A builder of pig slaughter lines needs a robot arm with a cutting tool for one station. On each hanging carcass it must cut the rectum free and split the pelvic bone. People do this today. The work is heavy and wet, and one slip soils the meat. The line already holds each carcass still and measures where it is.

Whatever touches one carcass must be washed before it meets the next, and that water must be led away, not thrown about. The hall is hosed down daily with water at up to 60 °C. Surfaces that face the carcass must be safe for food, free of rust and unpainted. Fitters must be able to change the cutting edges on the spot with hand tools.

The control cabinet, fence, hoses and water valves belong to the plant.

| Target | Value |
|---|---|
| Machines a year | 20 |
| Line rate | 550 carcasses an hour |
| Reach, base centre to wrist centre | at least 1,800 mm |
| Payload at the wrist | 50 kg |
| Cut round the rectum | at most 65 mm wide, at least 70 mm deep |
| Push on the pelvic bone | at least 1,500 N, over at least 70 mm |
| Floor space for the base | at most 1,250 x 1,250 mm |
| Mass without cabinet | at most 850 kg |
| Wash water per carcass | at most 2 l, supplied at 4 to 6 bar |
| Protection of wrist and tool drive | IP67 |
| Supply | 400 V; air at 6 bar in 8 mm tube; vacuum |
| Plant hoses | water 12 mm tube, vacuum 22 mm bore, drain 40 mm bore |
| Tool face | ISO 9409-1-100-6-M8 |

**Design reasoning**

## 6.5 seconds, and a push that comes back

At 550 carcasses an hour, each gets 3,600 / 550 = 6.5 s. That rules out changing tools or visiting a second station, so one tool makes both cuts in one approach and is washed where it sits.

The hardest load is the bone, not the weight. Whatever pushes on the pelvis pushes back on the arm, about two metres from its base.

## Six axes on one foot

The tool must be placed in three directions, aimed in two, and turned so that the splitting edge meets the pelvis: six axes. The arm's shoulder lies 150 mm forward, the lower arm is 870 mm long, and elbow to wrist is √(1,016² + 170²) = 1,030 mm. Together they reach 2,050 mm.

Sealing and polishing every casting, motor and cable for wash-down is one option. I dress the arm instead. A stainless drum encloses the foot, and a coated-fabric jacket covers the rest, kept just above room pressure by a blower. Painted iron then never faces the meat. The jacket turns with J1 on HDPE rings and with J4 on acetal cuffs. A hidden tuck gives the cloth that J2 and J3 draw out.

## What each axis holds

I take the full 50 kg at the flange and estimated link masses: lower arm 80 kg, elbow 110 kg, forearm and wrist 50 kg. Stretched out, J2 holds 9.81 × (50 × 2.075 + 80 × 0.4 + 110 × 0.87 + 50 × 1.4) = 2,960 N m. Its reducer is rated at 3,136 N m, and its motor gives 22 × 171 × 0.85 = 3,200 N m. This is the tightest axis, so the three wrist motors sit behind the elbow. At the wrist their 14.6 kg would add about 150 N m.

The blade's 1,800 N lasts a fraction of a second, so I set it against peak torques:

- J1: 1,800 × 2.25 = 4,050 N m, of 4,900.
- J2: 2,960 + 1,800 × 2.1 = 6,740 N m, of 7,800.
- J3: 850 + 1,800 × 1.23 = 3,060 N m, of 3,900.
- J4 and J5: the blade lies 202 mm beside J6, which gives 364 N m. The tool, at about 40 kg and 0.33 m, adds 130. That makes 494 N m, of 660 and 610.
- J6: the push is parallel to it. The tool's weight needs 40 × 9.81 × 0.193 = 76 N m, of 190 rated.

The lower arm is a hollow ductile-iron box, 168 x 72 mm at its waist with 12 mm walls. J2's 6,740 N m stresses it to about 35 MPa.

## Boring round the rectum

A turning tubular knife, 56 mm outside and 52 inside, cuts a clean ring. A still mandrel of 30 mm goes in first. Its six suction ports lie 9 mm ahead of the edge, so the gut is held before it is cut. A 400 W servo drives the knife through 39 and 56 teeth: 1.3 × 56 / 39 = 1.87 N m, at 1,500 rpm. The knife screws on so that cutting tightens it, and a hook spanner takes it off over the mandrel.

## Splitting the pelvis

A saw would throw bone dust and need a second motor. A flat blade only needs a push, and air is at hand. At 6 bar a 50 mm cylinder gives 1,180 N, too little. A 63 mm one gives 1,870 N, about 1,800 after friction. The blade is 22 x 4 mm and stands 99 mm out of its holder. As a free strut it buckles at 5.9 kN; at 3 mm thick it would at 2.5 kN, too near the push.

When the bone gives way, a shock absorber rated at 58 J catches the slide. Over its 15 mm the piston feeds in 1,870 × 0.015 = 28 J, which leaves 30 J for the slide's own speed.

The absorber also holds back a share of the push, which grows with speed. A stroke of 80 mm would leave 80 − 15 = 65 mm free of it, and 70 are asked for, so the cylinder has 85 mm. It has elastic buffers, as an air cushion could start sooner than the absorber. At 400 mm/s the slide, about 2 kg, brings the rear buffer only 0.5 × 2 × 0.4² = 0.16 J. Run out for its wash, the blade stops 4 mm short of the spray head; 5 mm longer, it would strike it.

## Washing without a wash station

Two blue HDPE shells close round knife, mandrel and blade. Each hangs on parallel levers 192 mm long, and one cylinder with a 40 mm stroke swings them 60°. Open, their front edge lies 116 mm behind the knife's edge. Fourteen 1.5 mm jets wash the tool. At 6 bar these holes, four diameters long, pass 24.7 mm² × 34.6 m/s × 0.8 = 0.68 l/s, or 2.05 l in 3 s. The lower shell is a funnel with the drain spigot.

## Twenty a year

Foot, turret, lower arm, elbow case and wrist case are sand-cast in ductile iron, the forearm in aluminium A356. Patterns suit this volume; they ask for draft and 4 mm of stock on milled faces. The tool's frame is laser-cut, turned and welded 304, with tumbled or chamfered edges. Knife and blade are hardened 420. Gears are hobbed from 16MnCr5. The shells are milled from block, which needs no mould. Jacket panels are shaped over pads, and the strongly curved ones are welded from flat strips.

Motors, cycloidal reducers, bevel gears, bearings, cylinders, rail and valves are bought.

## Sixteen lines inside, six outside

Power, encoder and signal cables and one air tube rise through a 54 mm pipe in J1, with slack loops at J2 and J3. Two cables and four air tubes go on to the tool, under the jacket as far as the wrist. They coil four times round the forearm for J4 and hang in a spare loop for J6. Clamps between these keep each axis to its own slack. No water runs inside the arm.

## Putting it together, and getting back in

Drum and rings are built on the floor plate. Foot and turret are lowered in through the 872 mm opening; lower arm, elbow with wrist, jacket and tool follow. The hood unzips. A 200 mm port in the drum reaches plugs and encoder battery. Every gear room of the arm has a way in and a way out for grease. The blade comes off with two screws.

## Check against the brief

- **20 a year:** met; no piece needs a metal mould or press tool.
- **550 an hour:** to be tested. Washing takes 3 s, the shells 0.8 s and the cutting stroke 0.4 s. That leaves 2.3 s for boring and travel, plus whatever travel overlaps the wash.
- **Reach:** met, 2,050 mm.
- **Payload:** to be tested at full stretch. With 50 kg at the flange J2 has 6 % in hand, but the weight of jacket, forearm ring and lines still comes on top. If that exceeds 176 N m, J2 needs a larger reducer. At J6, 50 kg may sit up to 0.39 m off the axis.
- **Rectum cut:** met, 56 mm wide, and 85 mm deep before the parked blade touches. The suction's hold must be tested.
- **Bone:** not shown yet, with no travel in hand: 85 − 15 = 70 mm are free of the absorber, with 1,800 N behind them less the throttled air's back pressure. The push is still to be tested, and so is the absorber's load. With no air ahead of the piston to slow it, 1,870 N would give the slide its 30 J within 16 mm, so much depends on where the bone gives way and on the throttled air. The slide's speed must be worked out, and beyond 30 J the absorber enlarged.
- **Base:** met without the blower, 1,132 x 1,037 mm over air duct and band lock.
- **Mass:** met by estimate, arm 560 + tool 40 + rest 150 = 750 kg, which leaves 100 kg for the blower. Four M16 eyes of 700 kg each lift the machine, folded and with the jacket off.
- **Water:** missed by calculation, 2.05 l at a full 6 bar; the wash must be cut to 2.9 s.
- **Wash and drain:** to be tested. The shells are open at the neck, so the tilt that drains them must be worked out.
- **Hosing at 60 °C:** not shown. The plastic rings' growth must be calculated, and the jacket's seams tried hot.
- **IP67:** to be tested. Lip seals and O-rings close wrist and tool drive; only the jacket keeps the rest dry.
- **Food-safe surfaces:** met for rust and paint. Outside the jacket are stainless steel, plastics, rubber and coated fabric, whose food-contact grades must still be specified. The two dowels at the tool face are stainless too, as their ends lie open in the mounting plate's holes, where plain steel would rust.
- **Supply:** missed by one device. The plant isn't asked to provide the jacket's blower, so one must come with the machine and run on its 400 V. Its flow and its place must be worked out before release.
- **Edge change, hoses and tool face:** met: hook spanner and hex key; 12 mm push-in, 22 mm tube and 43 mm ribbed spigot; six M8 on a 100 mm circle.

The model doesn't have the blower yet.

Weak spots remain. With J2 and J3 both folded right back, the jacket is an estimated 50 mm short, so the controller must bar that corner; this limit isn't in the model yet. If the J5 reducer gave no help against tilting, the blade's push would put 1,800 × 276 / 121.5 = 4.1 kN on the small bearing under the left cheek, and the tool's weight up to 1.2 kN more; how they share it must be tested. The bearing's static rating is about 4 kN, so without the reducer's help it must be larger. The shell cylinder works 109.5 mm off centre, and is strongest as it pushes the shells shut. Its 480 × 0.11 = 53 N m is shared between guide rod and linkage, and that too needs a test.

design.py (build123d, millimetres) builds the pieces and their assembly, and ends with product, the parts list, where each made piece names the folder of its shop programs. Its other words: bodies: what moves as one, the first standing still; joins: how the copies of a body hold; joints: a tree, each at 0 in the pose drawn; stops: copies that meet at the end of a range; loops: pins that close a linkage; couples: gears, screws, belts and cables; cables: drawn only; order: each copy with the way it comes from, and how far; show: about six seconds of the product at work; stands: false if it is held, hung or bolted down; mounted: what a wall, door or bench holds; slings: cloth or cord fast to two bodies; yearly: how many are made in a year; spec: the ratings, loads, sizes and flows of such a product; drives: what moves each axis; tools: tool points with their payload. Part 1 of 7:

FILE: design.py
"""AIRA a combined bung dropper and H-bone cutter: a jacketed six-axis arm in a drum, with its knife tool."""

import math
from bisect import bisect
from collections import namedtuple
from functools import cache
from itertools import accumulate

from build123d import *


def sin(angle):
    return math.sin(math.radians(angle))


def cos(angle):
    return math.cos(math.radians(angle))


def circle_of(count, diameter, start=0):
    """Evenly spaced points on a bolt circle."""
    return [(diameter / 2 * cos(a), diameter / 2 * sin(a)) for a in (start + 360 * k / count for k in range(count))]


def corners(x, y):
    return [(x, y), (-x, y), (-x, -y), (x, -y)]


X, Y, Z = Vector(1, 0, 0), Vector(0, 1, 0), Vector(0, 0, 1)
ON_BASE = (Align.CENTER, Align.CENTER, Align.MIN)
HANGING = (Align.CENTER, Align.CENTER, Align.MAX)

# ---- Axes. In each link's frame x points forward, y to the robot's left and z up.
FLOOR_PLATE_T = 20
SHOULDER_X, SHOULDER_Z = 150, FLOOR_PLATE_T + 565
LOWER_ARM, ELBOW_OFFSET, FOREARM, WRIST = 870, 170, 1016, 175
LEAN, DIP, ROLL, PITCH, TWIST = 35, 10, 40, 70, -79
EAR_Y, EAR_Z = 192, -18  # the flange's centre, seen from the knife's axis

LINK1 = Rot(0, 0, -90)
LINK2 = LINK1 * Pos(SHOULDER_X, 0, SHOULDER_Z) * Rot(0, LEAN, 0)
LINK3 = LINK2 * Pos(0, 0, LOWER_ARM) * Rot(0, DIP - LEAN, 0)
LINK4 = LINK3 * Pos(FOREARM, 0, ELBOW_OFFSET) * Rot(ROLL, 0, 0)
LINK5 = LINK4 * Rot(0, PITCH, 0)
LINK6 = LINK5 * Pos(WRIST, 0, 0) * Rot(TWIST, 0, 0)
TOOL = LINK6 * Pos(0, -EAR_Y, -EAR_Z)


def across(x, y=0, z=0, way=1):
    """A plane square to a link's x, facing forward or back; its own x is the link's y."""
    return Plane((x, y, z), x_dir=Y, z_dir=X * way)


def beside(y, x=0, z=0, way=1):
    """A plane square to a link's y, facing left or right; its own x is the link's x."""
    return Plane((x, y, z), x_dir=X, z_dir=Y * way)


def level(z, x=0, y=0, way=1):
    return Plane((x, y, z), x_dir=X, z_dir=Z * way)


def on_forearm(x, y=0, z=0, way=1):
    return across(x, y, ELBOW_OFFSET + z, way)


# ---- Threads, fits and casting
PITCHES = {3: 0.5, 4: 0.7, 5: 0.8, 6: 1, 8: 1.25, 10: 1.5, 12: 1.75, 16: 2, 20: 2.5}
CLEARANCE = {3: 3.4, 4: 4.5, 5: 5.5, 6: 6.6, 8: 9, 10: 11, 12: 13.5, 16: 17.5, 20: 22}
CAP_HEADS = {3: 5.5, 4: 7, 5: 8.5, 6: 10, 8: 13, 10: 16, 12: 18, 16: 24, 20: 30}
BUTTON_HEADS = {3: 5.7, 4: 7.6, 5: 9.5, 6: 10.5, 8: 14}
FINE = 1.5  # pitch of the large threads
SLIP, PRESS, HEAVY_PRESS, LEAD_IN, END_PLAY = 0.04, 0.03, 0.08, 0.5, 1
EDGE_BREAK = 0.5  # on plates that are too large to tumble
O_RING_CORD, O_RING_GROOVE = 2, (2.9, 1.6)  # round a pilot: squeezed 20 %
SPIGOT_PLAY, PILOT_PLAY = 0.18, 0.0006  # a spigot in a milled seat; a reducer's pilot, by its diameter
SNUG, EASY = 0.012, 0.02  # a ball bearing is pressed on one ring only; the other slides in, and floats or is set in retaining compound
STOCK, DRAFT = 4, 1.2
CONE_POINT = 3 / 8  # ISO 4027: the point's length, by the thread
KEYS = {12: (4, 1.8), 14: (5, 2.3), 24: (8, 3.3)}  # DIN 6885: shaft, key width, depth in the hub
KEYWAY_PLAY = 0.07  # a hub's keyway is D10, so that it slides over any h9 key
END_THREADS, END_WASHERS = {14: (5, 12.5), 24: (8, 19)}, {5: (18, 2), 8: (28, 3)}  # DIN 332 DS: shaft, thread and its depth; ISO 7094: thread, diameter and thickness
EYES = {10: (25, 17), 12: (30, 20.5), 16: (35, 27)}  # DIN 580 eye bolts: thread, collar and shank

# ---- Bought drives
Reducer = namedtuple("Reducer", "outer pilot sunk flange height case_circle case_count case_m output circle count m spigot bore")
J1_REDUCER = Reducer(368, 304, 12, 28, 95, 336, 12, 12, 270, 210, 8, 16, 140, 117)
J2_REDUCER = Reducer(325, 270, 15, 28, 101, 300, 12, 12, 240, 180, 8, 16, 120, 45)
J3_REDUCER = Reducer(238, 196, 12, 24, 80, 218, 12, 10, 170, 130, 8, 12, 80, 45)
J4_REDUCER = Reducer(181, 146, 8, 16, 50, 164, 8, 8, 126, 104, 8, 8, 76, 57)
WRIST_REDUCER = Reducer(133, 108, 8, 14, 52, 123, 8, 5, 94, 80, 12, 6, 40, 29)
SPIGOT_H, INPUT_RIB, WRIST_INPUT_D, J4_INPUT_TAIL, J2_INPUT_END, J3_INPUT_END = 5, (30, 38), 12, 38, 90, 70
ZERO_MARK = 2  # width of the two marks that face each other when an axis is at zero
Motor = namedtuple("Motor", "square pilot circle m flange body brake encoder shaft reach")
LARGE_MOTOR = Motor(174, 114, 200, 12, 16, 135, 45, 36, 24, 40)
ELBOW_MOTOR = Motor(130, 110, 145, 8, 12, 150, 45, 35, 24, 50)
WRIST_MOTOR = Motor(90, 80, 100, 6, 10, 110, 40, 32, 14, 45)
ROTOR_SHOULDER = 12  # from a motor's flange; a gear slides on to it over the key, and an end screw holds it there
Bearing = namedtuple("Bearing", "bore outer width")
B6808, B6812, B6901, B6903, B6907, B16010 = Bearing(40, 52, 7), Bearing(60, 78, 10), Bearing(12, 24, 6), Bearing(17, 30, 7), Bearing(35, 55, 10), Bearing(50, 80, 10)
Gear = namedtuple("Gear", "module teeth width backlash", defaults=[0.15])
CENTRE_GEAR, J1_PINION = Gear(2, 96, 20), Gear(2, 24, 22)
WRIST_WHEEL, WRIST_PINION = Gear(2, 64, 14), Gear(2, 32, 14)
J4_SPLINE, J5_SPLINE = Gear(1, 46, 20, 0.08), Gear(1, 32, 20, 0.08)
J5_BEVEL_PINION, J5_BEVEL_WHEEL, J6_BEVEL = Gear(2, 24, 9, 0.05), Gear(2, 29, 9, 0.05), Gear(1.5, 18, 6, 0.05)
CHEEK_PINION, CHEEK_IDLER = Gear(1.5, 20, 12, 0.06), Gear(1.5, 29, 12, 0.06)
KNIFE_WHEEL, KNIFE_PINION = Gear(1.5, 56, 12), Gear(1.5, 39, 12)


def centres(a, b):
    return a.module * (a.teeth + b.teeth) / 2


def pitch_r(gear):
    return gear.module * gear.teeth / 2


def tip(gear):
    return pitch_r(gear) + gear.module


def spline_bore(spline):
    return 2 * pitch_r(spline) - 1.5 * spline.module


def case_bolts(r):
    return circle_of(r.case_count, r.case_circle, 180 / r.case_count)


def output_bolts(r):
    return circle_of(r.count, r.circle, 180 / r.count)


def motor_bolts(m):
    return circle_of(4, m.circle, 45)


# ---- Drum and base rings
DRUM_R, DRUM_T, DRUM_H, DRUM_FLANGE_T = 460, 3, 260, 6
PORT_D, PORT_WALL, PORT_Z, PORT_X = 200, 2, 128, (-560, -440)  # at the back: room for the plugs, and a hand's way to them and to the battery
PORT_FLANGE_D, PORT_FLANGE_T, PORT_COVER_T, PORT_BOLTS = 240, 8, 3, circle_of(6, 224, 30)
DUCT_D, DUCT_WALL, DUCT_AT, DUCT_LENGTH = 100, 2, (0, 45), 50  # for the blower's air
ENTRIES, ENTRY_M = [(-37, -40), (37, -40)], 63  # split glands, which pass the cabinet's cables with their plugs on
WEEP_D, WEEP_ANGLES = 12, (135, 225)  # drain the drum at the floor plate
WEEP_Z = FLOOR_PLATE_T + WEEP_D / 2 - 1
ANCHORS = circle_of(8, 800, 22.5)  # for M20 resin anchors
RING_R, RING_BORE_R, RING_PILOT_R, KEEPER_R = 510, 436, 474, 484
RING_SPLIT, RING_BAND_TOP, RING_LIP_TOP, RING_TOP = 291, 302, 308, 336
RING_PLAY, RING_LIFT, KEEPER_T, CLOTH = 1.5, 0.5, 3, 2
RING_BOLTS = circle_of(8, 896)
HOOP_R, HOOP_T, HOOP_PLAY, HOOP_TOP, HEM_Z = 492, 6, 0.4, 340, 327
RING_SCREW_Z, RING_SCREW_ANGLES, COUNTERSINK_D = 319, range(10, 360, 30), 11.2
BAND_LOCK_ANGLE = 30

# ---- Foot
FOOT_LENGTH, FOOT_WIDTH, FOOT_SOLE, FOOT_FLANGE_TOP, FOOT_DECK, FOOT_TOP = 535, 550, 26, 58, 200, 225
BELL_R, BELL_NECK_R, BELL_WALL = 225, 148, 20
FOOT_BOLTS, FOOT_PAD_D, FOOT_SEAT = corners(215, 215), 72, 55.5
FOOT_EYES, FOOT_EYE_M = corners(235, 160), 16  # the whole machine is hoisted by these four, folded and with its jacket off
J1_DRAIN_R, J1_DRAIN_Z, J1_DRAIN_D = 47, 210, 8  # J1's old grease leaves under the reducer, by a plug at the back of the foot's neck
CLAMP_HOLE, FOOT_CLAMPS = 8.5, corners(80, 250) + corners(150, 235)  # the castings are screwed to the mill's table through such holes
BOX_BACK, BOX_WIDTH, BOX_TOP, BOX_WALL = -325, 236, 170, 22
PANEL_T, PANEL_Z, PANEL_H = 3, 96, 136
PANEL = across(BOX_BACK - PANEL_T, 0, PANEL_Z)
PANEL_BOLTS = corners(106, 48)
Socket = namedtuple("Socket", "at m body length flats")  # each has a shell of its own size, so that no plug fits another
POWER_SOCKET, ENCODER_SOCKET = Socket((-61, 20), 50, 50, 36, 55), Socket((-5, 28), 32, 34, 30, 36)
KNIFE_SOCKET, SIGNAL_SOCKET = Socket((35, 36), 20, 23, 30, 24), Socket((75, 12), 25, 28, 30, 30)
SOCKETS = {"Power": POWER_SOCKET, "Encoder": ENCODER_SOCKET, "Knife": KNIFE_SOCKET, "Signal": SIGNAL_SOCKET}
AIR_INLET, AIR_M, EARTH_STUD = (64, 40), 14, (-6, -16)
BATTERY_AT, BATTERY_BOLTS, BATTERY_LEAD, BATTERY_LEAD_D = (-44, -38), [(-80, -38), (-8, -38)], (-44, -38), 10
BOARD_AT, BOARD_SIZE, BOARD_T, BOARD_BOLTS, STANDOFF_H, STANDOFF_D = (48, -28), (64, 44), 1.6, corners(27, 17), 8, 4.2
STANDOFFS = [(BOARD_AT[0] + x, BOARD_AT[1] + y) for x, y in BOARD_BOLTS]
PIPE_D, PIPE_BORE, PIPE_SEAT_D, PIPE_COLLAR_D, PIPE_TOP = 60, 54, 64, 69, 380
SPIGOT_DEPTH = SPIGOT_H + 0.5

# ---- Turret
TURRET_SOLE = FOOT_TOP + J1_REDUCER.height
TURRET_R, GEAR_ROOM_R, GEAR_ROOM_TOP, TURRET_DECK, MOTOR_PAD = 192, 148, 364, 384, 186
J1_MOTOR = Rot(0, 0, 45) * Pos(-centres(CENTRE_GEAR, J1_PINION), 0, TURRET_DECK) * Rot(0, 0, -90)
J1_MOTOR_AT, J1_PINION_HOLE = (J1_MOTOR.position.X, J1_MOTOR.position.Y), 54
CENTRE_GEAR_Z, CENTRE_GEAR_BORE, CENTRE_GEAR_BOLTS = 336, 80, circle_of(6, 100)
J1_PINION_Z, J1_PINION_HUB_D, J1_PINION_SUNK = CENTRE_GEAR_Z - 1, 36, 8  # the end screw's head is sunk, to clear the reducer
J1_PINION_LENGTH = TURRET_DECK - ROTOR_SHOULDER - J1_PINION_Z
TURRET_EYES = [level(SHOULDER_Z + 174, SHOULDER_X, 60), level(TURRET_DECK - 2, -158, 42)]  # M12, on the upright and on the deck
PIPE_SEAL = Bearing(PIPE_D, 75, 8)
UPRIGHT_R, UPRIGHT_T, J2_MOTOR_Y, J2_SEAT_Y = 176, 64, 41, 79
J2_SEAT_D, J2_MOTOR_SEAT_D, INPUT_HOLE = 330, 250, 50
TURRET_PLUG, J2_PLUGS, TURRET_CLAMPS = (70, -100), circle_of(2, 220, 90), [(170 * cos(a), 170 * sin(a)) for a in (120, 150, 300, 330)]
SADDLE_SEAT_D, SADDLE_SCREW, STRAP_AT, STRAP_R = 40, (-8, 0), (10, 38), 24.5  # a saddle holds the harness; the strap's centre, along it and above its seat
FLOOR_SADDLE, TURRET_SADDLE = level(FLOOR_PLATE_T, -170), Plane((0, 36, SHOULDER_Z), x_dir=Z, z_dir=-Y)

# ---- Lower arm. Its own x runs from J2 to J3 and its z outward.
ARM_Y = J2_SEAT_Y + J2_REDUCER.height
ARM_HUB_R, ARM_WAIST, ARM_FLANK_R, ARM_PAD, ARM_PARTING, ARM_H, ARM_WALL, ARM_FLOOR = (145, 114), 84, 1200, 6, 42, 78, 12, 24
ARM_MOUTH_D, ARM_COVER_D, ARM_COVER_Z, ARM_COVER_T = (212, 156), (246, 188), 80, 2
ARM_HUBS, ARM_WINDOWS, ARM_WINDOW_D = ((0, J2_REDUCER), (LOWER_ARM, J3_REDUCER)), [(260, 0), (620, 0)], 64
ARM_CLAMPS = [(x, y) for x in (180, 720) for y in (-50, 50)]
ARM_WAIST_X, ARM_DRAFT = 0.55 * LOWER_ARM, 3
# M10, square to the flank over the centre of gravity: the arm hangs with its axes level
ARM_EYE = Plane(Pos(ARM_WAIST_X, ARM_WAIST + ARM_FLANK_R, ARM_PARTING) * Rot(0, 0, -5) * Pos(0, -ARM_FLANK_R) * Rot(-90 - ARM_DRAFT, 0, 0) * Pos(0, 12, 0.1))
ARM = LINK2 * Plane((0, ARM_Y, 0), x_dir=Z, z_dir=Y).location


def cover_bolts(k):
    return circle_of(4, (ARM_MOUTH_D[k] + ARM_COVER_D[k]) / 2, 45)


# ---- Elbow and forearm. Points on the gear case are (y, z) from the forearm's axis.
J3_SEAT_Y = ARM_Y - J3_REDUCER.height
ELBOW_R, ELBOW_WALL_Y, ELBOW_FACE_Y, ELBOW_SEAT_D, ADAPTER_D, J3_MOTOR_Y = 124, (48, 93), 84, 242, 190, 70
J3_PLUGS, ELBOW_SADDLE = circle_of(2, 160, 90), Plane((3 - ELBOW_R, 68, 0), x_dir=Z, z_dir=-X)
CASE_BACK, CASE_FLOOR, CASE_FRONT, COVER_FRONT = 35, 50, 125, 145
CASE_OUTLINE, CASE_CORNER = [(82, -82), (82, 90), (54, 154), (-54, 154), (-154, 54), (-154, -54), (-90, -82)], 16
CASE_BOLTS, CASE_DOWELS = [(66, -66), (66, 66), (39, 138), (-39, 138), (-72, 72), (-138, 39), (-138, -39), (-66, -66)], [(60, 96), (-96, -58)]
KNOCK_OUT_D, WRIST_CENTRES = 7.8, centres(WRIST_WHEEL, WRIST_PINION)
CASE_CLAMPS = [CASE_BOLTS[1], CASE_BOLTS[-1]]
DOWEL_SLOT = 10  # one dowel places the cover; the other clocks it, in a slot of this length that points at the first
WRIST_MOTORS, MOTOR_SEAT, SEAT_CORNER = [(0, WRIST_CENTRES), (-WRIST_CENTRES, 0), (0, 0)], 98, 16  # J4, J5, J6
MOTOR_THREAD, MOTOR_DRILLED = 11.5, 13  # the holes for their screws end flat, so that the gear room's cast floor stays shut
VALVES_AT, VALVE_BOLTS, VALVE_SEAT = (-78, 78), [(-94, 62), (-62, 94)], 62
ELBOW_EYE = level(ELBOW_OFFSET + 150.5, 65, -38)  # M12; the sling's other leg goes round the forearm
# The tool's two cables are plugged in at the elbow, and its air tubes pass between their sockets
ELBOW_SOCKETS, SOCKET_PLATE_SCREWS, SOCKET_PLATE_T, SOCKET_PLATE_GAP, SOCKET_PLATE_SEAT = {"Knife": (103, -31), "Signal": (103, 35)}, [(68, -14), (68, 14)], 3, (90, 26), (49, 111, 80)
J5_WHEEL_X, J4_WHEEL_X, PINION_HUB_D = 53, 79, 32
PINION_ENDS = (CASE_BACK + ROTOR_SHOULDER - J5_WHEEL_X, J4_WHEEL_X + WRIST_PINION.width - CASE_BACK - ROTOR_SHOULDER)  # the short hub seats on J5's motor, the long one on J4's
J4_WHEEL_BEARINGS, J5_WHEEL_BEARING, J5_WHEEL_COLLAR_D = (96, 128), CASE_FLOOR - B16010.width, 56
CARRIER_D, CARRIER_LIP, CARRIER_FLANGE_D, CARRIER_FLANGE_T, CARRIER_BOLTS = 86, 3, 106, 6, circle_of(6, 96)
COVER_R, ROOT_SPIGOT_D, ROOT_SPIGOT_H, FOREARM_BOLTS = 118, 106, 3, circle_of(8, 128, 22.5)
COVER_POCKET, COVER_POCKET_ANGLES, COVER_POCKET_DEPTH = (79, 127, 84, 12), (90, 180), 15  # over the two pinions the cover is only a lid, and is thinned to spare J2
J4_SEAT_X = FOREARM - 280
FOREARM_R, FOREARM_WALL, FOREARM_ROOT_R, FOREARM_NOSE_R = 58, 10, 74, 93
J4_SEAL, J4_SEAL_WALL, J4_SEAL_HOLE, J4_PLUGS_BACK, J4_PLUG_ANGLES = Bearing(55, 72, 8), (36, 24), 62, 14, (90, 270)  # back from the nose: a wall with a seal shuts J4's grease in
Shaft = namedtuple("Shaft", "d wall start end")
J4_WHEEL_END, J5_WHEEL_END, J5_PINION_END = J4_WHEEL_BEARINGS[1] + B6812.width, J4_WHEEL_X + B6808.width, 100
STUB_NECK, STUB_COLLAR, STUB_SOCKET, STUB_WALL = 15, 5, 15, 3  # a splined stub is welded over each end of the J4 and J5 tubes
TUBE_GAP = STUB_COLLAR + END_PLAY / 2
J4_TUBE, J5_TUBE = Shaft(45, 3, J4_WHEEL_END + TUBE_GAP, J4_SEAT_X - J4_INPUT_TAIL - TUBE_GAP), Shaft(30, 2, J5_WHEEL_END + TUBE_GAP, FOREARM - J5_PINION_END - TUBE_GAP)
J6_SHAFT, CASE_PLUGS = Shaft(12, 0, 86, FOREARM - 60), [level(ELBOW_OFFSET + CASE_OUTLINE[2][1], 100), level(ELBOW_OFFSET + CASE_OUTLINE[0][1], 100, way=-1)]
COUPLING_D, COUPLING_X, COUPLING_PIN, J6_PINION_PIN, CROSS_PIN_D, CROSS_PIN_SEAT = 22, (55, 108), 98, FOREARM - 70, 4, 3.98
COUPLING_SOCKET = CASE_BACK + WRIST_MOTOR.reach + 0.8 - COUPLING_X[0]  # clears the end of the motor's shaft
STEADY_X = (J6_SHAFT.start + J6_SHAFT.end) / 2  # a bearing here lifts the core shaft's whirling speed to twice its 3,730 rpm

# ---- Forearm ring: two white cuffs, loose on one hub, with a steel ring between them
CUFF_MIDDLE, CUFF_R, CUFF_SEAT_R, CUFF_COLLAR, CUFF_LENGTH, PARTING_RING_T = 238, 141, 128, 16, 34, 5
CUFF_PLAY, CUFF_FACE = 0.8, PARTING_RING_T / 2 + 0.3
HUB_R, HUB_BORE_R, HUB_LIP_R, HUB_LIP, HUB_BACK, HUB_FRONT = 118, 99, 124, 6, 195, 275
HUB_CIRCLE_R, POST_D, POST_WALL = 107, 16, 3
HUB_POSTS = [(HUB_CIRCLE_R * cos(a), HUB_CIRCLE_R * sin(a)) for a in (30, 120, 240, 330)]

# ---- The tool's six lines. They are gripped at the gear case, on the J5 axis, in the wrist ring and on the tool, so that each axis has its own slack.
LINES, LINE_PITCH, LINE_SQUEEZE = (8, 6, 6, 8, 8, 8), 8, 0.4  # the knife's cable, four air tubes, the signal cable
LINE_CLAMP_SCREWS, LINE_CLAMP_H, LINE_CLAMP_FOOT = [(0, -30), (0, 30)], 11, 3
NOTCH_FLOOR, NOTCH_W = 92, 74  # in the gear case's cover; it is open, and the forearm ring's bore is wide, so that the cables go in with their plugs on
COVER_CLAMP = beside(NOTCH_FLOOR, (CASE_FRONT + COVER_FRONT) / 2, ELBOW_OFFSET)
COIL_R, COIL_X, COIL_TURNS = 80, (345, 580), 4  # for J4: at the ends of its range the coil closes to 67 and opens to 105
GUIDE_ARM_SEAT, GUIDE_ARM_SCREWS, GUIDE_ARM_T, GUIDE_ARM_W = beside(-60, -217, way=-1), [(0, -9), (0, 9)], 3, 36  # on the wrist's neck
GUIDE_ARM_RISER, GUIDE_ARM_H, GUIDE_ARM_REACH = -9, 39, -113
BOOT_D, BOOT_BEND, BOOT_STRAIGHT = 11, 25, 15

# ---- Wrist, from its centre; under the jacket
WRIST_BACK = J4_SEAT_X + J4_REDUCER.height - FOREARM
NECK_R, NECK_BORE, NECK_FILLET, BARREL_R, BARREL_LEFT, BOSS_END = 36, 45, 3, 50, 42, 53
J5_SEAT_Y, J5_RING_R, J5_RING_T = -48, 68, 18
BEVEL_ROOM_D, BEVEL_ROOM_END, END_CAP_X, END_CAP_T, WRIST_PLUG_Y = 64, 27, 34, 7, 4
J5_PINION_BEARINGS, J6_PINION_BEARINGS, CROSS_BEARINGS, HEAD_BEARINGS = (36, 66), (31, 54), (27, 43), (20, 43)  # from where the gears' axes meet
BEVEL_HUB_D, SHOULDER_D, CIRCLIP_D, CIRCLIP_T, CIRCLIP_GROOVE = 20, 26.5, 31.4, 1.2, 1.3  # round the 6903 bearings; DIN 472
FLANGE_T = 16
J6_SEAT_X = WRIST - FLANGE_T - WRIST_REDUCER.height
IDLER_X = centres(CHEEK_PINION, CHEEK_IDLER)
HEAD_SHAFT_X = 2 * IDLER_X
J6_OUTPUT_BEARING = J6_SEAT_X - WRIST_REDUCER.sunk - 1 - B6903.width - HEAD_SHAFT_X
HEAD_BACK, LUG_X, LUG_HALF, LEFT_LUG_Y, LEFT_LUG_HALF, HEAD_PLUG = 95, (72, 104), 38, 28, 48, (83, 0)
DOWEL_SEAT, DOWEL_HOLE, DOWEL_DEPTH = 7.98, 8.02, 12
SNOUT_BACK, SNOUT_Y, SNOUT_HALF, SNOUT_EDGE = BARREL_R + 3.5, -22, 19, 12  # clears the neck at both ends of J5's range
CHEEK_Y, CHEEK_T, CHEEK_BOLTS, CHEEK_DOWELS = J5_SEAT_Y - WRIST_REDUCER.height, 14, [(88 + x, z) for x, z in corners(8, 29)], [(88, -14), (88, 14)]
LINE_CLAMP = level(CHEEK_T).rotated((0, 0, 35))
LEFT_CHEEK_Y, LEFT_CHEEK_TOP, LEFT_CHEEK_R, LEFT_COVER_T = BARREL_LEFT + 1, 68, 34, 2
LEFT_BOLTS, LEFT_DOWELS, LEFT_COVER_SCREWS = [(84, -39), (84, 39)], [(84, -26), (84, 26)], [(x, s * z) for x, z in ((-21, 21), (34, 33), (88, 17)) for s in (-1, 1)]
BOSS_BEARING_Y, CHEEK_GEARS_Y, IDLER_BEARING_Y, IDLER_SEAT_D = 44, 54, 56.5, 16
LEFT_PLUG_Y, LEFT_PLUG_ALONG = (BOSS_END + LEFT_CHEEK_TOP) / 2, 72  # grease goes in at the cheek's back, and out that far along its flank
FLANGE_D, FLANGE_PILOT, FLANGE_BOLTS, FLANGE_DOWELS = 125, 63, circle_of(6, 100, 30), circle_of(2, 100)  # ISO 9409-1-100-6-M8
WRIST_RING_X, WRIST_RING_SEAT_R, WRIST_RING_R, WRIST_RING_SCREW = (128, 146, 158), 79, 79.5, 137  # the hem stretches 1 % over the lip
# A collar of the wrist ring stands on the J6 reducer's flange, and its notches take the screws' heads, so that the ring can't turn when it is warm
WRIST_COLLAR_X, WRIST_COLLAR_NOTCH = J6_SEAT_X + WRIST_REDUCER.flange, CAP_HEADS[WRIST_REDUCER.case_m] + 1
WRIST_WAYS, WRIST_WAY_R = range(87, 148, 12), WRIST_RING_SEAT_R - BOOT_D / 2  # notches for the lines' boots, which the hem's band squeezes
FLANGE_SEAL, FLANGE_SKIRT, FLANGE_SKIRT_BORE = Bearing(115, 130, 12), 12.5, WRIST_REDUCER.pilot + 1  # the seal runs on a stainless skirt that covers the J6 reducer
FLANGE_SEAL_SEAT = FLANGE_SEAL.outer - 0.5  # tighter than in steel, as acetal grows with the heat

# ---- Tool. x runs along the knife from the flange, y to the far side, z toward the blade.
PLATE_T, EAR_R = 15, 70
BLADE_CYLINDER_Z, SHELL_CYLINDER_Y, GUIDE_AT = 85, -109.5, (-112, -28)
Port = namedtuple("Port", "d pitch tube")
G_QUARTER, G_EIGHTH = Port(13.16, 1.337, 8), Port(9.73, 0.907, 6)  # ISO 228
Piston = namedtuple("Piston", "bore stroke outer length tail nose rod thread port ports")
BLADE_CYLINDER, SHELL_CYLINDER = Piston(63, 85, 72, 180, 0, 45, 20, 12, G_QUARTER, ((-129, 238), (-9, 212))), Piston(32, 40, 36, 136, 28, 30, 12, 10, G_EIGHTH, ((-110, -28), (-8, -28)))
PISTON_T, CYLINDER_CAP, CYLINDER_NOSE, ROD_ENGAGED = 20, 16, PLATE_T + 11, 16
SERVO_Z, SERVO_D, SERVO_LENGTH, SERVO_PILOT = -centres(KNIFE_WHEEL, KNIFE_PINION), 64, 112, 36
SERVO_SHOULDER, SERVO_JOURNAL_D, KNIFE_PINION_HUB_D, SERVO_HOLE = 4, 17, 24, 26  # the pinion's hub reaches through the plate to the shaft's shoulder
SERVO_GLAND = (95, -30, 12)  # along the servo, round it, and its height
SERVO_BOLTS = [(y, SERVO_Z + z) for y, z in circle_of(4, 50, 45)]
KNIFE_GEARS_X, GEAR_COVER_H, GEAR_COVER_ROOM, GEAR_COVER_BOLTS = -16, 38, 28, [(46, 22), (-46, 22), (-39, -80), (39, -80)]
TERMINAL_BOX_Z, TERMINAL_BOX, TERMINAL_BOX_SCREWS, TERMINAL_FOOT = -66, (56, 44, 34), [(-37, 0), (37, 0)], 3  # on the gear cover's back
TERMINALS = {  # on the box: the mouth of a keyed socket or a gland, the way it faces, its diameter and its length
    "knife": ((15, 42, 20), Y, 20, 20), "signal": ((-13, 42, 20), Y, 16, 20), "servo": ((17, 10, 46), Z, 15, 12), "blade": ((17, -10, 44), Z, 10, 10), "shells": ((-4, 10, 44), Z, 10, 10)}
CLAMP_PLATE_T, CLAMP_PLATE_SCREWS, TOOL_CLAMP = 4, [(-14, 100), (14, 100)], Pos(60, 185) * Rot(0, 0, 225)  # on the gear cover's back, whose y points down; grips the lines where J6's loop ends
WATER_INLET, WATER_M, WATER_THREAD, WATER_FORK, WATER_FORK_LENGTH = (66, -88), 18, 22, 11, 51  # the plant's wash hose is plugged in behind the plate, and forks to both shells
BODY_D, BODY_BORE, BODY_X, FRONT_BEARING_X, NOSE_END, NOSE_SCREW = 65, 45, (13, 268), 240, 288, 260
REAR_SEAT_DEPTH = B6907.width + END_PLAY  # the front bearing alone places the spindle; the rear one finds its own depth in the welded frame
NOSE_CORD, NOSE_GROOVE_X, NOSE_GROOVE_D = 1.5, (252, 254.2), 52.6  # squeezed 20 %
SPINDLE_D, SPINDLE_BORE, SPINDLE_X, SPINDLE_THREAD, SPINDLE_SCREW = 40, 25, (-26, 270), 33, -21
SPINDLE_SEAL, SUCTION_SEAL, SUCTION_BUSH = Bearing(SPINDLE_D, 52, 7), Bearing(22, 32, 7), Bearing(22, 28, 15)
FLINGER_D, FLINGER_X = 48, (NOSE_END + 1, NOSE_END + 4)  # throws water off the seal, and keeps it in its seat
KNIFE_D, KNIFE_BORE, KNIFE_X, KNIFE_THREAD, KNIFE_SEAT, KNIFE_COLLAR, TOMMY_X = 56, 52, (362, 474), 48, 12, 4, 312  # as long as the shells allow
KNIFE_TOMMY_X, KNIFE_TOMMY_D, KNIFE_TOMMY_DEPTH = KNIFE_X[0] + KNIFE_SEAT / 2, 5, 2.5  # blind, in the thick wall round the thread
SUCTION, SUCTION_SEAT, SUCTION_JOURNAL_D, SUCTION_JOURNAL_X = Shaft(22, 2, -62, 399), 22.1, 21.9, 345
MANDREL_D, MANDREL_X, MANDREL_SCREW = 30, (379, 495), 389
MANDREL_PORTS, MANDREL_PORT_X, MANDREL_PORT_D, MANDREL_DUCT_D, MANDREL_VENT_X, MANDREL_VENT_D = 6, KNIFE_X[1] + 9, 6, 5, 404, 2
WING_T, WINGS_X, WING_END, WING_COVER_T, WING_COVER_SCREW = 20, (45, 140), 12, 3, 30
BAR_T, BAR_W, BAR_Z, BAR_BACK, TOP_BAR_Y, LOW_BAR_Y = 10, 24, 60, 30, 63, 93
PIVOTS_X, LEVER, LEVER_ANGLE, LEVER_W, LEVER_T, CRANK, LINK_ROD, LINK_ROD_W = (238, 288), 192, 30, 23, 8, 38, 90, 19
PIN_D, PIN_THREAD, PIVOT_THREAD, BUSH_D, BUSH_FLANGE_D, LEVER_GAP, THRUST_WASHER_T = 8, 8, 18, 10, 19, 2.5, 2
INNER_LEVER_Y, OUTER_LEVER_Y = TOP_BAR_Y + BAR_T + LEVER_GAP, LOW_BAR_Y + BAR_T + LEVER_GAP
SHELL_PIN_X = [x + LEVER * cos(LEVER_ANGLE) for x in PIVOTS_X]
SHELL_PIN_Z = LEVER * sin(LEVER_ANGLE) - BAR_Z
CRANK_X, CRANK_Z = PIVOTS_X[1] + CRANK * cos(LEVER_ANGLE), BAR_Z - CRANK * sin(LEVER_ANGLE)
ROD_ANGLE = math.degrees(math.asin(CRANK_Z / LINK_ROD))
YOKE_X, YOKE_T, YOKE_Y = CRANK_X - LINK_ROD * cos(ROD_ANGLE), 20, 85.5
ROD_EYE, CLEVIS = 43, 48  # from the pin to the lock nut
YOKE_PIN, YOKE_PIN_SEAT = 45, 15  # the hardened pin that the cylinder pulls stands in a reamed seat, so that its thread isn't bent
GUIDE_D, GUIDE_BLOCK_X, GUIDE_BLOCK_T, GUIDE_SLEEVE_D, GUIDE_SLEEVE_END, STOP_BLOCK_X, STOP_BLOCK_T = 12, 86, 20, 18, 172, -50, 20
GUIDE_BLOCK_SCREWS, GUIDE_BUSH, DAMPER_AT, DAMPER_M = [(96, -54), (96, -66)], Bearing(GUIDE_D, 14, 15), (-90, -33), 12
RAIL_X, RAIL_Z, RAIL_SCREWS, CARRIAGE_X, CARRIAGE_TOP, CARRIAGE_LENGTH = (37, 247), 31, range(52, 240, 60), 123, 55, 75  # size 15 profile rail, long carriage
CARRIAGE_BOLTS, SUPPORT_SIZE, SUPPORT_TOP, HOLDER_T, HOLDER_SEAT, HOLDER_TOP = corners(17, 13), (46, 38), 78, 12, 62, 82
# When the bone gives way, a shock absorber behind the far top bar takes the slide by a lug of its support
LUG_T, LUG_Y, BLADE_DAMPER_AT, BLADE_DAMPER_M, BLADE_DAMPER_THREAD, DAMPER_POST_X, DAMPER_POST_W = 16, 36, (31, 60), 20, (2.5, 68.5), (243, 263), 26
CLIP_GROOVE, CLIP_D, CLIP_T = 9, 18.5, 1.1  # DIN 6799
CLEVIS_X, CLEVIS_PIN, BLADE_T, BLADE_SCREWS, FORK_END, BLADE_COUNTERSINK = 83, 12, 4, [(268, 45), (282, 45)], 290, 9
BLADE_X, BLADE_Z, BLADE_BEVEL = (260, 389), (34, 56), 15  # at full stroke its edge is level with the knife's, 4 short of the spray head
SHELL_X, SHELL_HALF, SHELL_TOP, SHELL_WALL, SHELL_CHAMFER, SHELL_EDGE, ROOF_EDGE, SHELL_BROW_X = (348, 524), 42, 64, 10, 21, 6, 3, 502
SHELL_ROOM_X, SHELL_ROOM_TOP, SHELL_ROOM_CORNER, SHELL_SLOT_END, SHELL_SLOT_TOP, SHELL_SLOT_W, SHELL_NECK_R = (354, 502), 44, 8.5, 478, 58, 16, 22
BRACKET_X, BRACKET_R, BRACKET_WAIST, BRACKET_NOTCH, BRACKET_SEAT, BRACKET_SCREWS, STRIP_T = sum(SHELL_PIN_X) / 2, 10, 8, 12, 14, [(-7, 0), (7, 0)], 6
# A spray head lies in the front corner of each shell, fed from the far side. A jet is its place along the gallery and the point that it washes
SPRAY_X, SPRAY_Z, WASH_INLET, GALLERY_D, GALLERY_DEPTH, JET_D = (KNIFE_X[1] + 4, SHELL_ROOM_X[1]), (18, SHELL_ROOM_TOP), (490, 31), 12, 54, 1.5
SPRAY_BEVEL, SPRAY_BEVEL_ANGLE = 9.5, 30  # along the back and against it: the steep jets are drilled square from these bevels
MANDREL_JETS = [(0, (486, 0, 12)), *((y, (KNIFE_X[1], y, 23)) for y in (8, -8))]  # on its nose, and along it into the knife
JETS = [*MANDREL_JETS, *((s * 10.5, (440, s * 12, 25)) for s in (1, -1)),  # on the knife's outside
        *((s * y, (x, s * BLADE_T / 2, sum(BLADE_Z) / 2)) for s in (1, -1) for y, x in ((5, 455), (15.5, 415), (18, 375)))]  # along both faces of the blade, which is run out for washing
LOWER_JETS = [(y, (x, aim, -z)) for y, (x, aim, z) in MANDREL_JETS]
SHELL_PROFILE = [(SHELL_X[0], 0), (SHELL_X[1], 0), (SHELL_BROW_X, SHELL_TOP), (SHELL_X[0], SHELL_TOP)]
LOWER_SHELL_PROFILE = [(SHELL_X[0], 0), (SHELL_X[0], -32), (474, -138), (516, -88), (SHELL_X[1] - 2, 0)]
FUNNEL_PROFILE, FUNNEL_R = [(SHELL_ROOM_X[0], 20), (SHELL_ROOM_X[0], -27), (434, -92), (488, -92), (SHELL_ROOM_X[1], -75), (SHELL_ROOM_X[1], 20)], 10
DRAIN_ANGLE, DRAIN_AT, DRAIN_BOSS_D, DRAIN_BOSS_H, DRAIN_THREAD, DRAIN_D, DRAIN_BORE, DRAIN_LENGTH = 40, (496, -111.8), 56, 10, 36, 43, 28, 36
DRAIN = Plane((DRAIN_AT[0], 0, DRAIN_AT[1]), x_dir=Y, z_dir=(cos(DRAIN_ANGLE), 0, -sin(DRAIN_ANGLE)))

# ---- Jacket. A row is one section of its inside: x and z of the front seam, x and z of the rear seam, the half widths to the
# right and left, and how full it is (2 is an ellipse), in general and at the front left, where the lower arm lies.
# A fold is a depth (a ridge if negative), a width, and its line in degrees from the front seam and rows.


def ring_row(frame, x, r):
    front, rear = ((frame * Pos(x, 0, z)).position for z in (-r, r))
    return (front.X, front.Z, rear.X, rear.Z, r, r, 2, 2)


def inset(row, d):
    """The section that lies so far inside the row."""
    x0, z0, x1, z1, right, left, *full = row
    dx, dz, _ = Vector(x1 - x0, z1 - z0).normalized() * d
    return (x0 + dx, z0 + dz, x1 - dx, z1 - dz, right - d, left - d, *full)


def raised(row, h):
    """The same section, so far above the row and square to it."""
    x0, z0, x1, z1, *rest = row
    dz, dx, _ = Vector(x0 - x1, z1 - z0).normalized() * h
    return (x0 + dx, z0 + dz, x1 + dx, z1 + dz, *rest)


GRIP, GLUE_LINE = 0.3, 0.05  # a clamped hem is drawn tighter than its seat, a glued one wider
CUFF_SEAT, HEM_R, HEM_W = (CUFF_FACE + CUFF_COLLAR + 0.2, CUFF_FACE + CUFF_LENGTH), WRIST_RING_SEAT_R - GRIP, WRIST_RING_X[1] - WRIST_RING_X[0] - 0.2
BODY_JACKET = [
    *(ring_row(Rot(0, -90, 0), z, HOOP_R + GLUE_LINE) for z in (HEM_Z, HOOP_TOP + 1)),
    (502, 362, -502, 362, 500, 503, 2, 2), (478, 410, -475, 410, 420, 484, 2, 2), (428, 510, -405, 510, 317, 435, 2, 2.2), (392, 590, -350, 590, 246, 378, 2, 2.7),
    *((388, z, -344, z, 234, 360, 2, 2.9) for z in (608, 616, 624)),
    (432, 675, -352, 700, 220, 368, 2.2, 3.2), (484, 755, -338, 810, 200, 350, 2.2, 3.4), (548, 840, -275, 930, 220, 350, 2.2, 3.5), (612, 905, -190, 1055, 218, 360, 2.2, 3.6),
    (706, 1000, -20, 1230, 190, 332, 2.3, 3.8), (798, 1085, 150, 1400, 228, 298, 2.4, 4.6), (828, 1170, 255, 1560, 248, 290, 2.7, 4.9), (833, 1232, 420, 1664, 260, 288, 2.8, 4),
    (834, 1264, 620, 1730, 282, 264, 2.9, 3.2), (836, 1284, 775, 1708, 280, 214, 2.9, 2.5), (843, 1298, 868, 1620, 182, 170, 2.1, 2),
    *(ring_row(LINK1.inverse() * LINK3 * Pos(0, 0, ELBOW_OFFSET), CUFF_MIDDLE - x, CUFF_SEAT_R - GRIP) for x in CUFF_SEAT[::-1]),
]
BODY_FOLDS = [
    (20, 13, [(-130, 14.4), (-48, 14.25), (4, 14.25), (24, 14.5), (36, 14.72), (48, 14.8), (70, 14.7), (90, 14.65), (140, 14.9)]),
    (29, 13, [(-120, 12.7), (-34, 12.85), (-8, 12.55), (10, 12.2), (28, 12.1), (40, 12.45), (56, 12.7), (96, 12.45), (150, 12.6)]),
    (22, 11, [(24, 12.1), (44, 11.95), (76, 11.65), (120, 11.5)]),
    (24, 12, [(-6, 10.3), (8, 10.55), (26, 11), (40, 11.05), (56, 10.8), (90, 10.45), (140, 10.4)]),
    (14, 11, [(-100, 10.9), (-40, 10.7), (12, 10.2), (32, 10.45), (52, 10.7)]),
    (19, 11, [(28, 9.1), (38, 9.4), (52, 9.55), (84, 9.4), (130, 9.3)]),
    (11, 11, [(30, 14.15), (50, 13.9), (64, 13.65), (90, 13.4)]),
    (12, 12, [(-80, 15.9), (-42, 15.55), (-38, 15.15), (-20, 15.05)]),
    (14, 13, [(36, 18.5), (48, 18.35), (58, 17.8), (68, 17.3), (76, 16.9)]),
    (-11, 14, [(120, 18.6), (98, 18.2), (92, 17.55), (68, 17.4)]),
    (13, 13, [(176, 17.6), (172, 18.25), (164, 18.85), (148, 19.2)]),
    (5, 12, [(49, 14), (46, 13.05), (42, 12.4), (38, 10.45), (36, 9)]),
    (8, 14, [(-40, 2.7), (-6, 2.9), (16, 2.9), (34, 2.5), (46, 2.4)]),
    (6, 16, [(58, 4.9), (62, 3.8), (60, 2.4)]),
]
WRIST_JACKET = [
    *(ring_row(Pos(-FOREARM, 0, 0), CUFF_MIDDLE + x, CUFF_SEAT_R - GRIP) for x in CUFF_SEAT),
    (-700, -146, -700, 140, 138, 144, 2, 2), (-600, -145, -600, 135, 139, 137, 2, 2), (-460, -135, -460, 124, 130, 124, 2, 2), (-320, -123, -320, 120, 120, 118, 2, 2),
    *((x, -119, x, 119, 119, 119, 2, 2) for x in (-250, -240, -230)),
    (-185, -120, -180, 112, 122, 110, 2, 2.1), (-135, -112, -115, 104, 124, 100, 2.3, 2.3), (-92, -98, -45, 96, 136, 92, 2.7, 2.4), (-68, -92, 24, 80, 145, 88, 3, 2.4),
    (-58, -96, 86, 34, 144, 88, 3.2, 2.3), (-50, -112, 115, -34, 140, 88, 3.2, 2.1), (-42, -130, 118, -72, 128, 82, 2.6, 2),
    *(ring_row(Rot(0, PITCH, 0), WRIST_RING_X[0] + x, HEM_R) for x in (0, HEM_W)),
]
WRIST_FOLDS = [
    (-4, 7, [(60, 1.6), (62, 3), (64, 4.5), (65, 5.8)]),
    (8, 10, [(150, 3.7), (110, 3.9), (86, 4), (60, 3.75)]),
    (10, 10, [(160, 3.1), (112, 2.95), (86, 2.7), (56, 2.55)]),
    (6, 10, [(-40, 3.6), (0, 3.7), (34, 3.95), (56, 4.35)]),
    (7, 11, [(-160, 3.4), (-110, 3), (-60, 3.2)]),
    (-12, 9, [(150, 11.4), (116, 11.2), (88, 10.55), (56, 10.25), (14, 9.75), (-30, 9.9)]),
    (11, 8, [(110, 11.8), (84, 11), (52, 10.75), (10, 10.3)]),
    (-11, 8, [(160, 12.5), (128, 12.65), (100, 12.5), (72, 11.7), (40, 11.4)]),
    (-10, 7, [(165, 13.2), (138, 13.3), (118, 13.45), (80, 13.4)]),
    (-10, 7, [(170, 13.9), (142, 14.2), (112, 14.3), (70, 14.5)]),
    (-10, 9, [(-150, 10.2), (-110, 9.8), (-60, 9.7)]),
]
# Pleats gather the cloth that J5 draws out at the ends of its range: x and depth of each, along the front seam and along the rear seam
WRIST_PLEATS, PLEAT_W, PLEAT_ROUND = ([(-209, 46), (-167, 64), (-125, 60), (-83, 44)], [(-167, 30), (-125, 30)]), 21, 1.5
# The slack for J2 and J3 is a tuck, 700 of cloth or more all round. From the sleeve's lower edge the cloth runs up inside the sleeve, and down again to the skirt,
# so the tuck opens downward and drains. The arm draws it out as it rears up, and four shock cords draw it back.
WAIST, TUCK_TOP, TUCK_SEAM, TUCK_ROOM = 7, 12, 16, 6
TUCK_CORD_D, TUCK_CORD_ANGLES, TUCK_CORD_WAY = 4, (-140, -40, 15, 130), ((TUCK_TOP, 38), (13, 45), (14, 38), (15, 30), (16, 6))  # the way: rows, and how far inside them
SLEEVE_ROWS = [inset(row, -TUCK_ROOM * (abs(k - WAIST) < 2)) for k, row in enumerate(BODY_JACKET)]
TUCK_ROWS = [*BODY_JACKET[WAIST:TUCK_TOP + 1], raised(BODY_JACKET[TUCK_TOP], TUCK_SEAM)]
OUTER_TUCK_ROWS, INNER_TUCK_ROWS = ([inset(row, d) for row, d in zip(TUCK_ROWS, insets)]
                                    for insets in ((CLOTH - GRIP - TUCK_ROOM, -3, 12, 23, 31, 34, 34), (0, 1, 16, 27, 34.5, *2 * [34 + CLOTH - GRIP])))
# Hood and wrist bag curve both ways, so their halves are welded from flat strips: the sections across which, and the columns along which, these meet.
# The hood has four gores, cut across at its crown; the bag has a seam at each crest and root of its pleats. Flat welded seams are not drawn
CROWN_SEAM = 40
HOOD_SEAMS, BAG_SEAMS = ((CROWN_SEAM,), (14, 28, 42)), ((19, 29, 38, 46, 54, 64, 75, 89, 101, 116, 131, 146), ())
Cloth, PATCH_H, PATCH_W, FOLD_DRAFT = namedtuple("Cloth", "rows folds span sections around pleats", defaults=[((), ())]), 4, 8, 0.5
SKIRT, SLEEVE, HOOD = Cloth(BODY_JACKET, BODY_FOLDS, (0, WAIST), 40, 48), Cloth(SLEEVE_ROWS, BODY_FOLDS, (WAIST, 14), 72, 56), Cloth(BODY_JACKET, BODY_FOLDS, (14, len(BODY_JACKET) - 1), 64, 56)
OUTER_TUCK, INNER_TUCK = (Cloth(rows, [], (0, len(rows) - 1), 48, SLEEVE.around) for rows in (OUTER_TUCK_ROWS, INNER_TUCK_ROWS))
FOREARM_SLEEVE, WRIST_BAG = Cloth(WRIST_JACKET, WRIST_FOLDS, (0, 7), 52, 32), Cloth(WRIST_JACKET, WRIST_FOLDS, (7, len(WRIST_JACKET) - 2), 160, 40, WRIST_PLEATS)
WELT, ZIP = (5, 1.5), (14, 2.5)  # width and height
FOREARM_SEAM, SLEEVE_SEAM, CROWN_WELT_FROM, HEM_SEAM = 62, 42, 62, 6  # degrees from the front seam; the skirt's section


# ======== Features


def holes(plane, points, d, depth):
    """Holes that go into the piece from a plane."""
    with Locations(*(plane * Pos(*p) for p in points)):
        Cylinder(d / 2, depth, align=HANGING, mode=Mode.SUBTRACT)


def bore(plane, d, depth, lead_in=LEAD_IN):
    """A seat at the plane's origin, with its lead-in."""
    holes(plane, [(0, 0)], d, depth)
    with Locations(plane.location):
        Cone(d / 2, d / 2 + lead_in, lead_in, align=HANGING, mode=Mode.SUBTRACT)


def core(m):
    return round(m - PITCHES[m] + 0.01, 1)


def tapped(plane, points, m, depth):
    """Blind threads; the drill goes two pitches deeper."""
    holes(plane, points, m, depth)
    holes(plane, points, core(m), depth + 2 * PITCHES[m])

def counterbored(plane, points, m, through, sunk):
    holes(plane, points, CLEARANCE[m], through)
    holes(plane, points, CAP_HEADS[m] + 1.5, sunk)


def dimple(plane, m, wall):
    """The seat of a set screw's cone point."""
    bore(plane, m / 2, wall + 1, m / 4)


def faced(plane, d, at=(0, 0), height=30):
    """Takes the stock off a round seat, down to the plane."""
    holes(plane.offset(height), [at], d, height)


def eye_thread(m):
    return math.ceil(EYES[m][1] + 1.5 * PITCHES[m])


def eye_seat(plane, m):
    """A spot face and a thread for a lifting eye."""
    faced(plane, EYES[m][0] + 1, height=6)
    tapped(plane, [(0, 0)], m, eye_thread(m))


def grease_way(plane, m, depth):
    """A plug's thread, and the drilled way on into the gear room."""
    holes(plane, [(0, 0)], m, m + 2)
    holes(plane, [(0, 0)], core(m), depth)


def spin(profile, plane=Plane.XY, mode=Mode.ADD, rounded=0):
    """Revolves a profile of (radius, height) about the plane's normal."""
    with BuildSketch(Plane(plane.origin, x_dir=plane.x_dir, z_dir=-plane.y_dir)) as section:
        Polygon(*profile, align=None)
        if rounded:
            fillet([v for v in section.vertices() if v.X > 0], rounded)
    revolve(section.sketch, Axis(plane.origin, plane.z_dir), mode=mode)


def turned(profile):
    with BuildPart() as part:
        spin(profile)
    return part.part


def sleeve(inner, outer, length, edge=0.0):
    """A plain ring or tube from z = 0, by its diameters."""
    r, s = inner / 2, outer / 2
    return turned([(r, 0), (s - edge, 0), (s, edge), (s, length - edge), (s - edge, length), (r, length)] if edge else [(r, 0), (s, 0), (s, length), (r, length)])


def outline(points, radius=0, plane=Plane.XY):
    with BuildSketch(plane) as sketch:
        Polygon(*(points if sum(a[0] * b[1] - a[1] * b[0] for a, b in zip(points, points[1:] + points[:1])) > 0 else points[::-1]), align=None)
        if radius:
            fillet(sketch.vertices(), radius)
    return sketch.sketch


def round_hull(lobes, plane=Plane.XY):
    """The outline of a belt round circles (x, y, radius), listed anticlockwise; a negative radius is a hollow."""
    ends = []
    for (x0, y0, r0), (x1, y1, r1) in zip(lobes, lobes[1:] + lobes[:1]):
        a = math.degrees(math.atan2(y1 - y0, x1 - x0) - math.acos((r0 - r1) / math.hypot(x1 - x0, y1 - y0)))
        ends.append(((x0 + r0 * cos(a), y0 + r0 * sin(a)), (x1 + r1 * cos(a), y1 + r1 * sin(a))))
    with BuildSketch(plane) as sketch:
        with BuildLine():
            for (a, b), (c, _) in zip(ends, ends[1:] + ends[:1]):
                Line(a, b)
                TangentArc(b, c, tangent=Vector(b) - Vector(a))
        make_face()
    return sketch.sketch


def keyway(shaft, plane, length):
    width, depth = KEYS[shaft]
    with Locations(plane.location):
        Box(shaft / 2 + depth, width + KEYWAY_PLAY, length, align=(Align.MIN, Align.CENTER, Align.MAX), mode=Mode.SUBTRACT)


def key(shaft, z0, z1):
    width, depth = KEYS[shaft]
    with Locations((0, 0, z0)):
        Box(shaft / 2 + depth - 0.3, width - SLIP, z1 - z0, align=(Align.MIN, Align.CENTER, Align.MIN))


def radial(r, z, angle=0):
    """A plane on a round piece's side, facing outward."""
    return Plane((r * cos(angle), r * sin(angle), z), x_dir=Z, z_dir=(cos(angle), sin(angle), 0))


def toothed(gear, root, top, thinner):
    """Involute teeth, 20 degrees, with a tooth on x; without the fillets that the hob leaves at their roots."""
    pitch = pitch_r(gear)

    def flank(r, k, side):
        roll = math.acos(min(pitch * cos(20) / r, 1))
        half = (math.pi * gear.module - 2 * thinner) / 4 / pitch + math.tan(math.radians(20)) - math.radians(20) - math.tan(roll) + roll
        a = 2 * math.pi * k / gear.teeth + side * half
        return (r * math.cos(a), r * math.sin(a))

    edges = []
    for k in range(gear.teeth):
        up, down = ([flank(r, k, side) for r in (root, pitch, top)] for side in (-1, 1))
        edges += [Edge.make_three_point_arc(*up), Edge.make_line(up[2], down[2]), Edge.make_three_point_arc(*down[::-1]), Edge.make_line(down[0], flank(root, k + 1, -1))]
    return Face(Wire(edges))


def teeth(gear):
    extrude(toothed(gear, pitch_r(gear) - 1.25 * gear.module, tip(gear), gear.backlash), gear.width, dir=Z)


def broached(spline):
    return toothed(spline, pitch_r(spline) - spline.module, pitch_r(spline) + 1.25 * spline.module, 0)


def splineway(spline, plane, depth):
    """Inner teeth that go into the piece from a plane, with their lead-in."""
    bore(plane, spline_bore(spline), depth, 1.5 * spline.module)
    extrude(plane.location * broached(spline), depth, dir=-plane.z_dir, mode=Mode.SUBTRACT)


def bevel_gear(gear, mate, body):
    """Straight teeth, 20 degrees, with a tooth on x and the apex at the origin. body: the profile from the teeth's heel round to their toe."""
    m, cone, length = gear.module, math.atan2(gear.teeth, mate.teeth), math.hypot(pitch_r(gear), pitch_r(mate))
    base, toe, middle = math.asin(math.sin(cone) * cos(20)), 1 - gear.width / length, Vector(math.sin(cone), 0, math.cos(cone))

    def rim(height, share):
        return (share * (pitch_r(gear) + height * middle.Z), share * (pitch_r(mate) - height * middle.X))

    def unrolled(angle):
        return math.acos(min(math.cos(angle) / math.cos(base), 1)) / math.sin(base) - math.acos(min(math.tan(base) / math.tan(angle), 1))

    def flank(height, side):
        angle = cone + math.atan(height / length)
        half = side * ((math.pi * m + 2 * gear.backlash) / 4 / pitch_r(gear) + unrolled(angle) - unrolled(cone))
        ray = Vector(math.sin(angle) * math.cos(half), math.sin(angle) * math.sin(half), math.cos(angle))
        return ray * length / ray.dot(middle)

    def gap(share):
        a, b = ([flank(height * m, side) * share for height in (-1.25, -0.6, 0, 0.6, 1.1)] for side in (1, -1))
        return Wire([Edge.make_spline(a), Edge.make_line(a[-1], b[-1]), Edge.make_spline(b[::-1]), Edge.make_line(b[0], a[0])])

    spin([rim(-1.6 * m, toe), rim(m, toe), rim(m, 1), rim(-1.6 * m, 1), *body])
    with PolarLocations(0, gear.teeth, 180 / gear.teeth):
        add(Solid.make_loft([gap(toe - 0.03), gap(1.03)], ruled=True), mode=Mode.SUBTRACT)


def zero_mark(r, z0, z1):
    with Locations((r, 0, z0)):
        Box(ZERO_MARK, ZERO_MARK, z1 - z0, align=ON_BASE, mode=Mode.SUBTRACT)


# ======== Standard parts


@cache
def make_screw(name):
    """ISO 4762 cap screws, ISO 7380 button screws, ISO 10642 countersunk screws, and ISO 4026 and 4027 set screws."""
    kind, size = name.split()
    m, length = map(int, size[1:].split("x"))
    r, end = m / 2, [(0, -length), (m / 2 - 0.45, -length), (m / 2, 0.45 - length)]
    with BuildPart() as part:
        if kind == "ISO4762":
            head, top = CAP_HEADS[m] / 2, m
            spin([*end, (r, 0), (head, 0), (head, 0.9 * m), (head - 0.1 * m, m), (0, m)])
        elif kind == "ISO7380":
            head, top = BUTTON_HEADS[m] / 2, 0.55 * m
            spin([*end, (r, 0), (head, 0), (head, 0.1 * m), (0.78 * head, 0.36 * m), (0.48 * head, top), (0, top)])
        elif kind == "ISO10642":
            head, top = 1.12 * m, 0
            spin([*end, (r, r - head), (head, 0), (0, 0)])
        else:
            top = 0
            spin([*(end if kind == "ISO4026" else [(0, -length), (r - CONE_POINT * m, -length), (r, CONE_POINT * m - length)]), (r, 0), (0, 0)])
        with BuildSketch(Plane.XY.offset(top)):
            RegularPolygon({"ISO4762": 0.4, "ISO7380": 0.3, "ISO10642": 0.3}.get(kind, 0.25) * m, 6, major_radius=False)
        extrude(amount=-0.45 * m, mode=Mode.SUBTRACT)
    return part.part


@cache
def make_shoulder_screw(length, threaded=PIN_THREAD):
    """8 on M6; the short thread ends inside a lever."""
    with BuildPart() as part:
        spin([(0, -length - threaded), (3, -length - threaded), (3, -length), ((PIN_D - SLIP) / 2, -length), ((PIN_D - SLIP) / 2, 0), (6.5, 0), (6.5, 4.5), (5.5, 5.5), (0, 5.5)])
        with BuildSketch(Plane.XY.offset(5.5)):
            RegularPolygon(2, 6, major_radius=False)
        extrude(amount=-3, mode=Mode.SUBTRACT)
    return part.part


def make_nut(m, flats, height):
    with BuildPart() as part:
        with BuildSketch():
            RegularPolygon(flats / 2, 6, major_radius=False)
            Circle(m / 2, mode=Mode.SUBTRACT)
        extrude(amount=height)
    return part.part


def make_pivot_nut():
    """ISO 7040, with the collar that holds its nylon ring."""
    with BuildPart() as part:
        add(make_nut(6, 10, 5.2))
        spin([(3, 5.2), (4.7, 5.2), (4.7, 6.3), (4, 7), (3, 7)])
    return part.part


def make_end_washer(m):
    return sleeve(CLEARANCE[m], *END_WASHERS[m])


def make_eye_bolt(m):
    collar, shank = EYES[m]
    wire = 0.2 * collar
    with BuildPart() as part:
        spin([(0, -shank), (m / 2 - 1, -shank), (m / 2, 1 - shank), (m / 2, 0), (collar / 2, 0), (collar / 2, wire - 1), (collar / 4, 2 * wire - 2), (0, 2 * wire - 2)])
        with Locations(beside(0, 0, collar - 4.5).location):
            Torus(collar / 2 + wire, wire)
    return part.part


def make_e_clip():
    with BuildPart() as part:
        add(sleeve(CLIP_GROOVE, CLIP_D, CLIP_T))
        Box(CLIP_D, 0.84 * CLIP_GROOVE, CLIP_T, align=(Align.MIN, Align.CENTER, Align.MIN), mode=Mode.SUBTRACT)
    return part.part


def make_pin(d, length):
    return turned([(0, 0), (d / 2 - 0.3, 0), (d / 2, 0.6), (d / 2, length - 0.6), (d / 2 - 0.3, length), (0, length)])


def race(b):
    return b.bore + 0.32 * (b.outer - b.bore)


@cache
def make_inner_ring(b):
    return sleeve(b.bore, race(b), b.width)


@cache
def make_outer_ring(b):
    return sleeve(race(b) + 0.1, b.outer, b.width, 0.3)


def ball_row(b, play, mode):
    """Drawn as a rib of the inner ring that runs in the outer ring's groove."""
    r, middle, half = race(b) / 2, b.width / 2, b.width / 6 + play
    spin([(r - 1, middle - half), (r + 1 + play, middle - half), (r + 1 + play, middle + half), (r - 1, middle + half)], mode=mode)


def make_ribbed_ring(b):
    with BuildPart() as part:
        add(make_inner_ring(b))
        ball_row(b, 0, Mode.ADD)
    return part.part


def make_grooved_ring(b):
    with BuildPart() as part:
        add(make_outer_ring(b))
        ball_row(b, 0.05, Mode.SUBTRACT)
    return part.part


def make_lip_seal(b):
    """Its rubber back is 0.2 larger than its seat."""
    r, s = b.bore / 2, b.outer / 2 + 0.1
    return turned([(r + 1, 0), (s, 0), (s, b.width), (s - 1.5, b.width), (s - 1.5, 1.5), (r + 2.5, 1.5), (r + 2.5, b.width - 1), (r + 1, b.width - 1), (r - 0.2, b.width - 2.5), (r + 1, b.width - 4)])


def make_o_ring(d, cord):
    with BuildPart() as part:
        Torus((d + cord) / 2, cord / 2)
    return part.part


def make_band_clamp(r, width, housing=0):
    """A stainless band, 0.8 thick; a worm housing if it has one."""
    with BuildPart() as part:
        spin([(r, 0), (r + 0.8, 0), (r + 0.8, width), (r, width)])
        if housing:
            with Locations((r + 0.5, 0, 0)):
                Box(9, housing, width, align=(Align.MIN, Align.CENTER, Align.MIN))
    return part.part
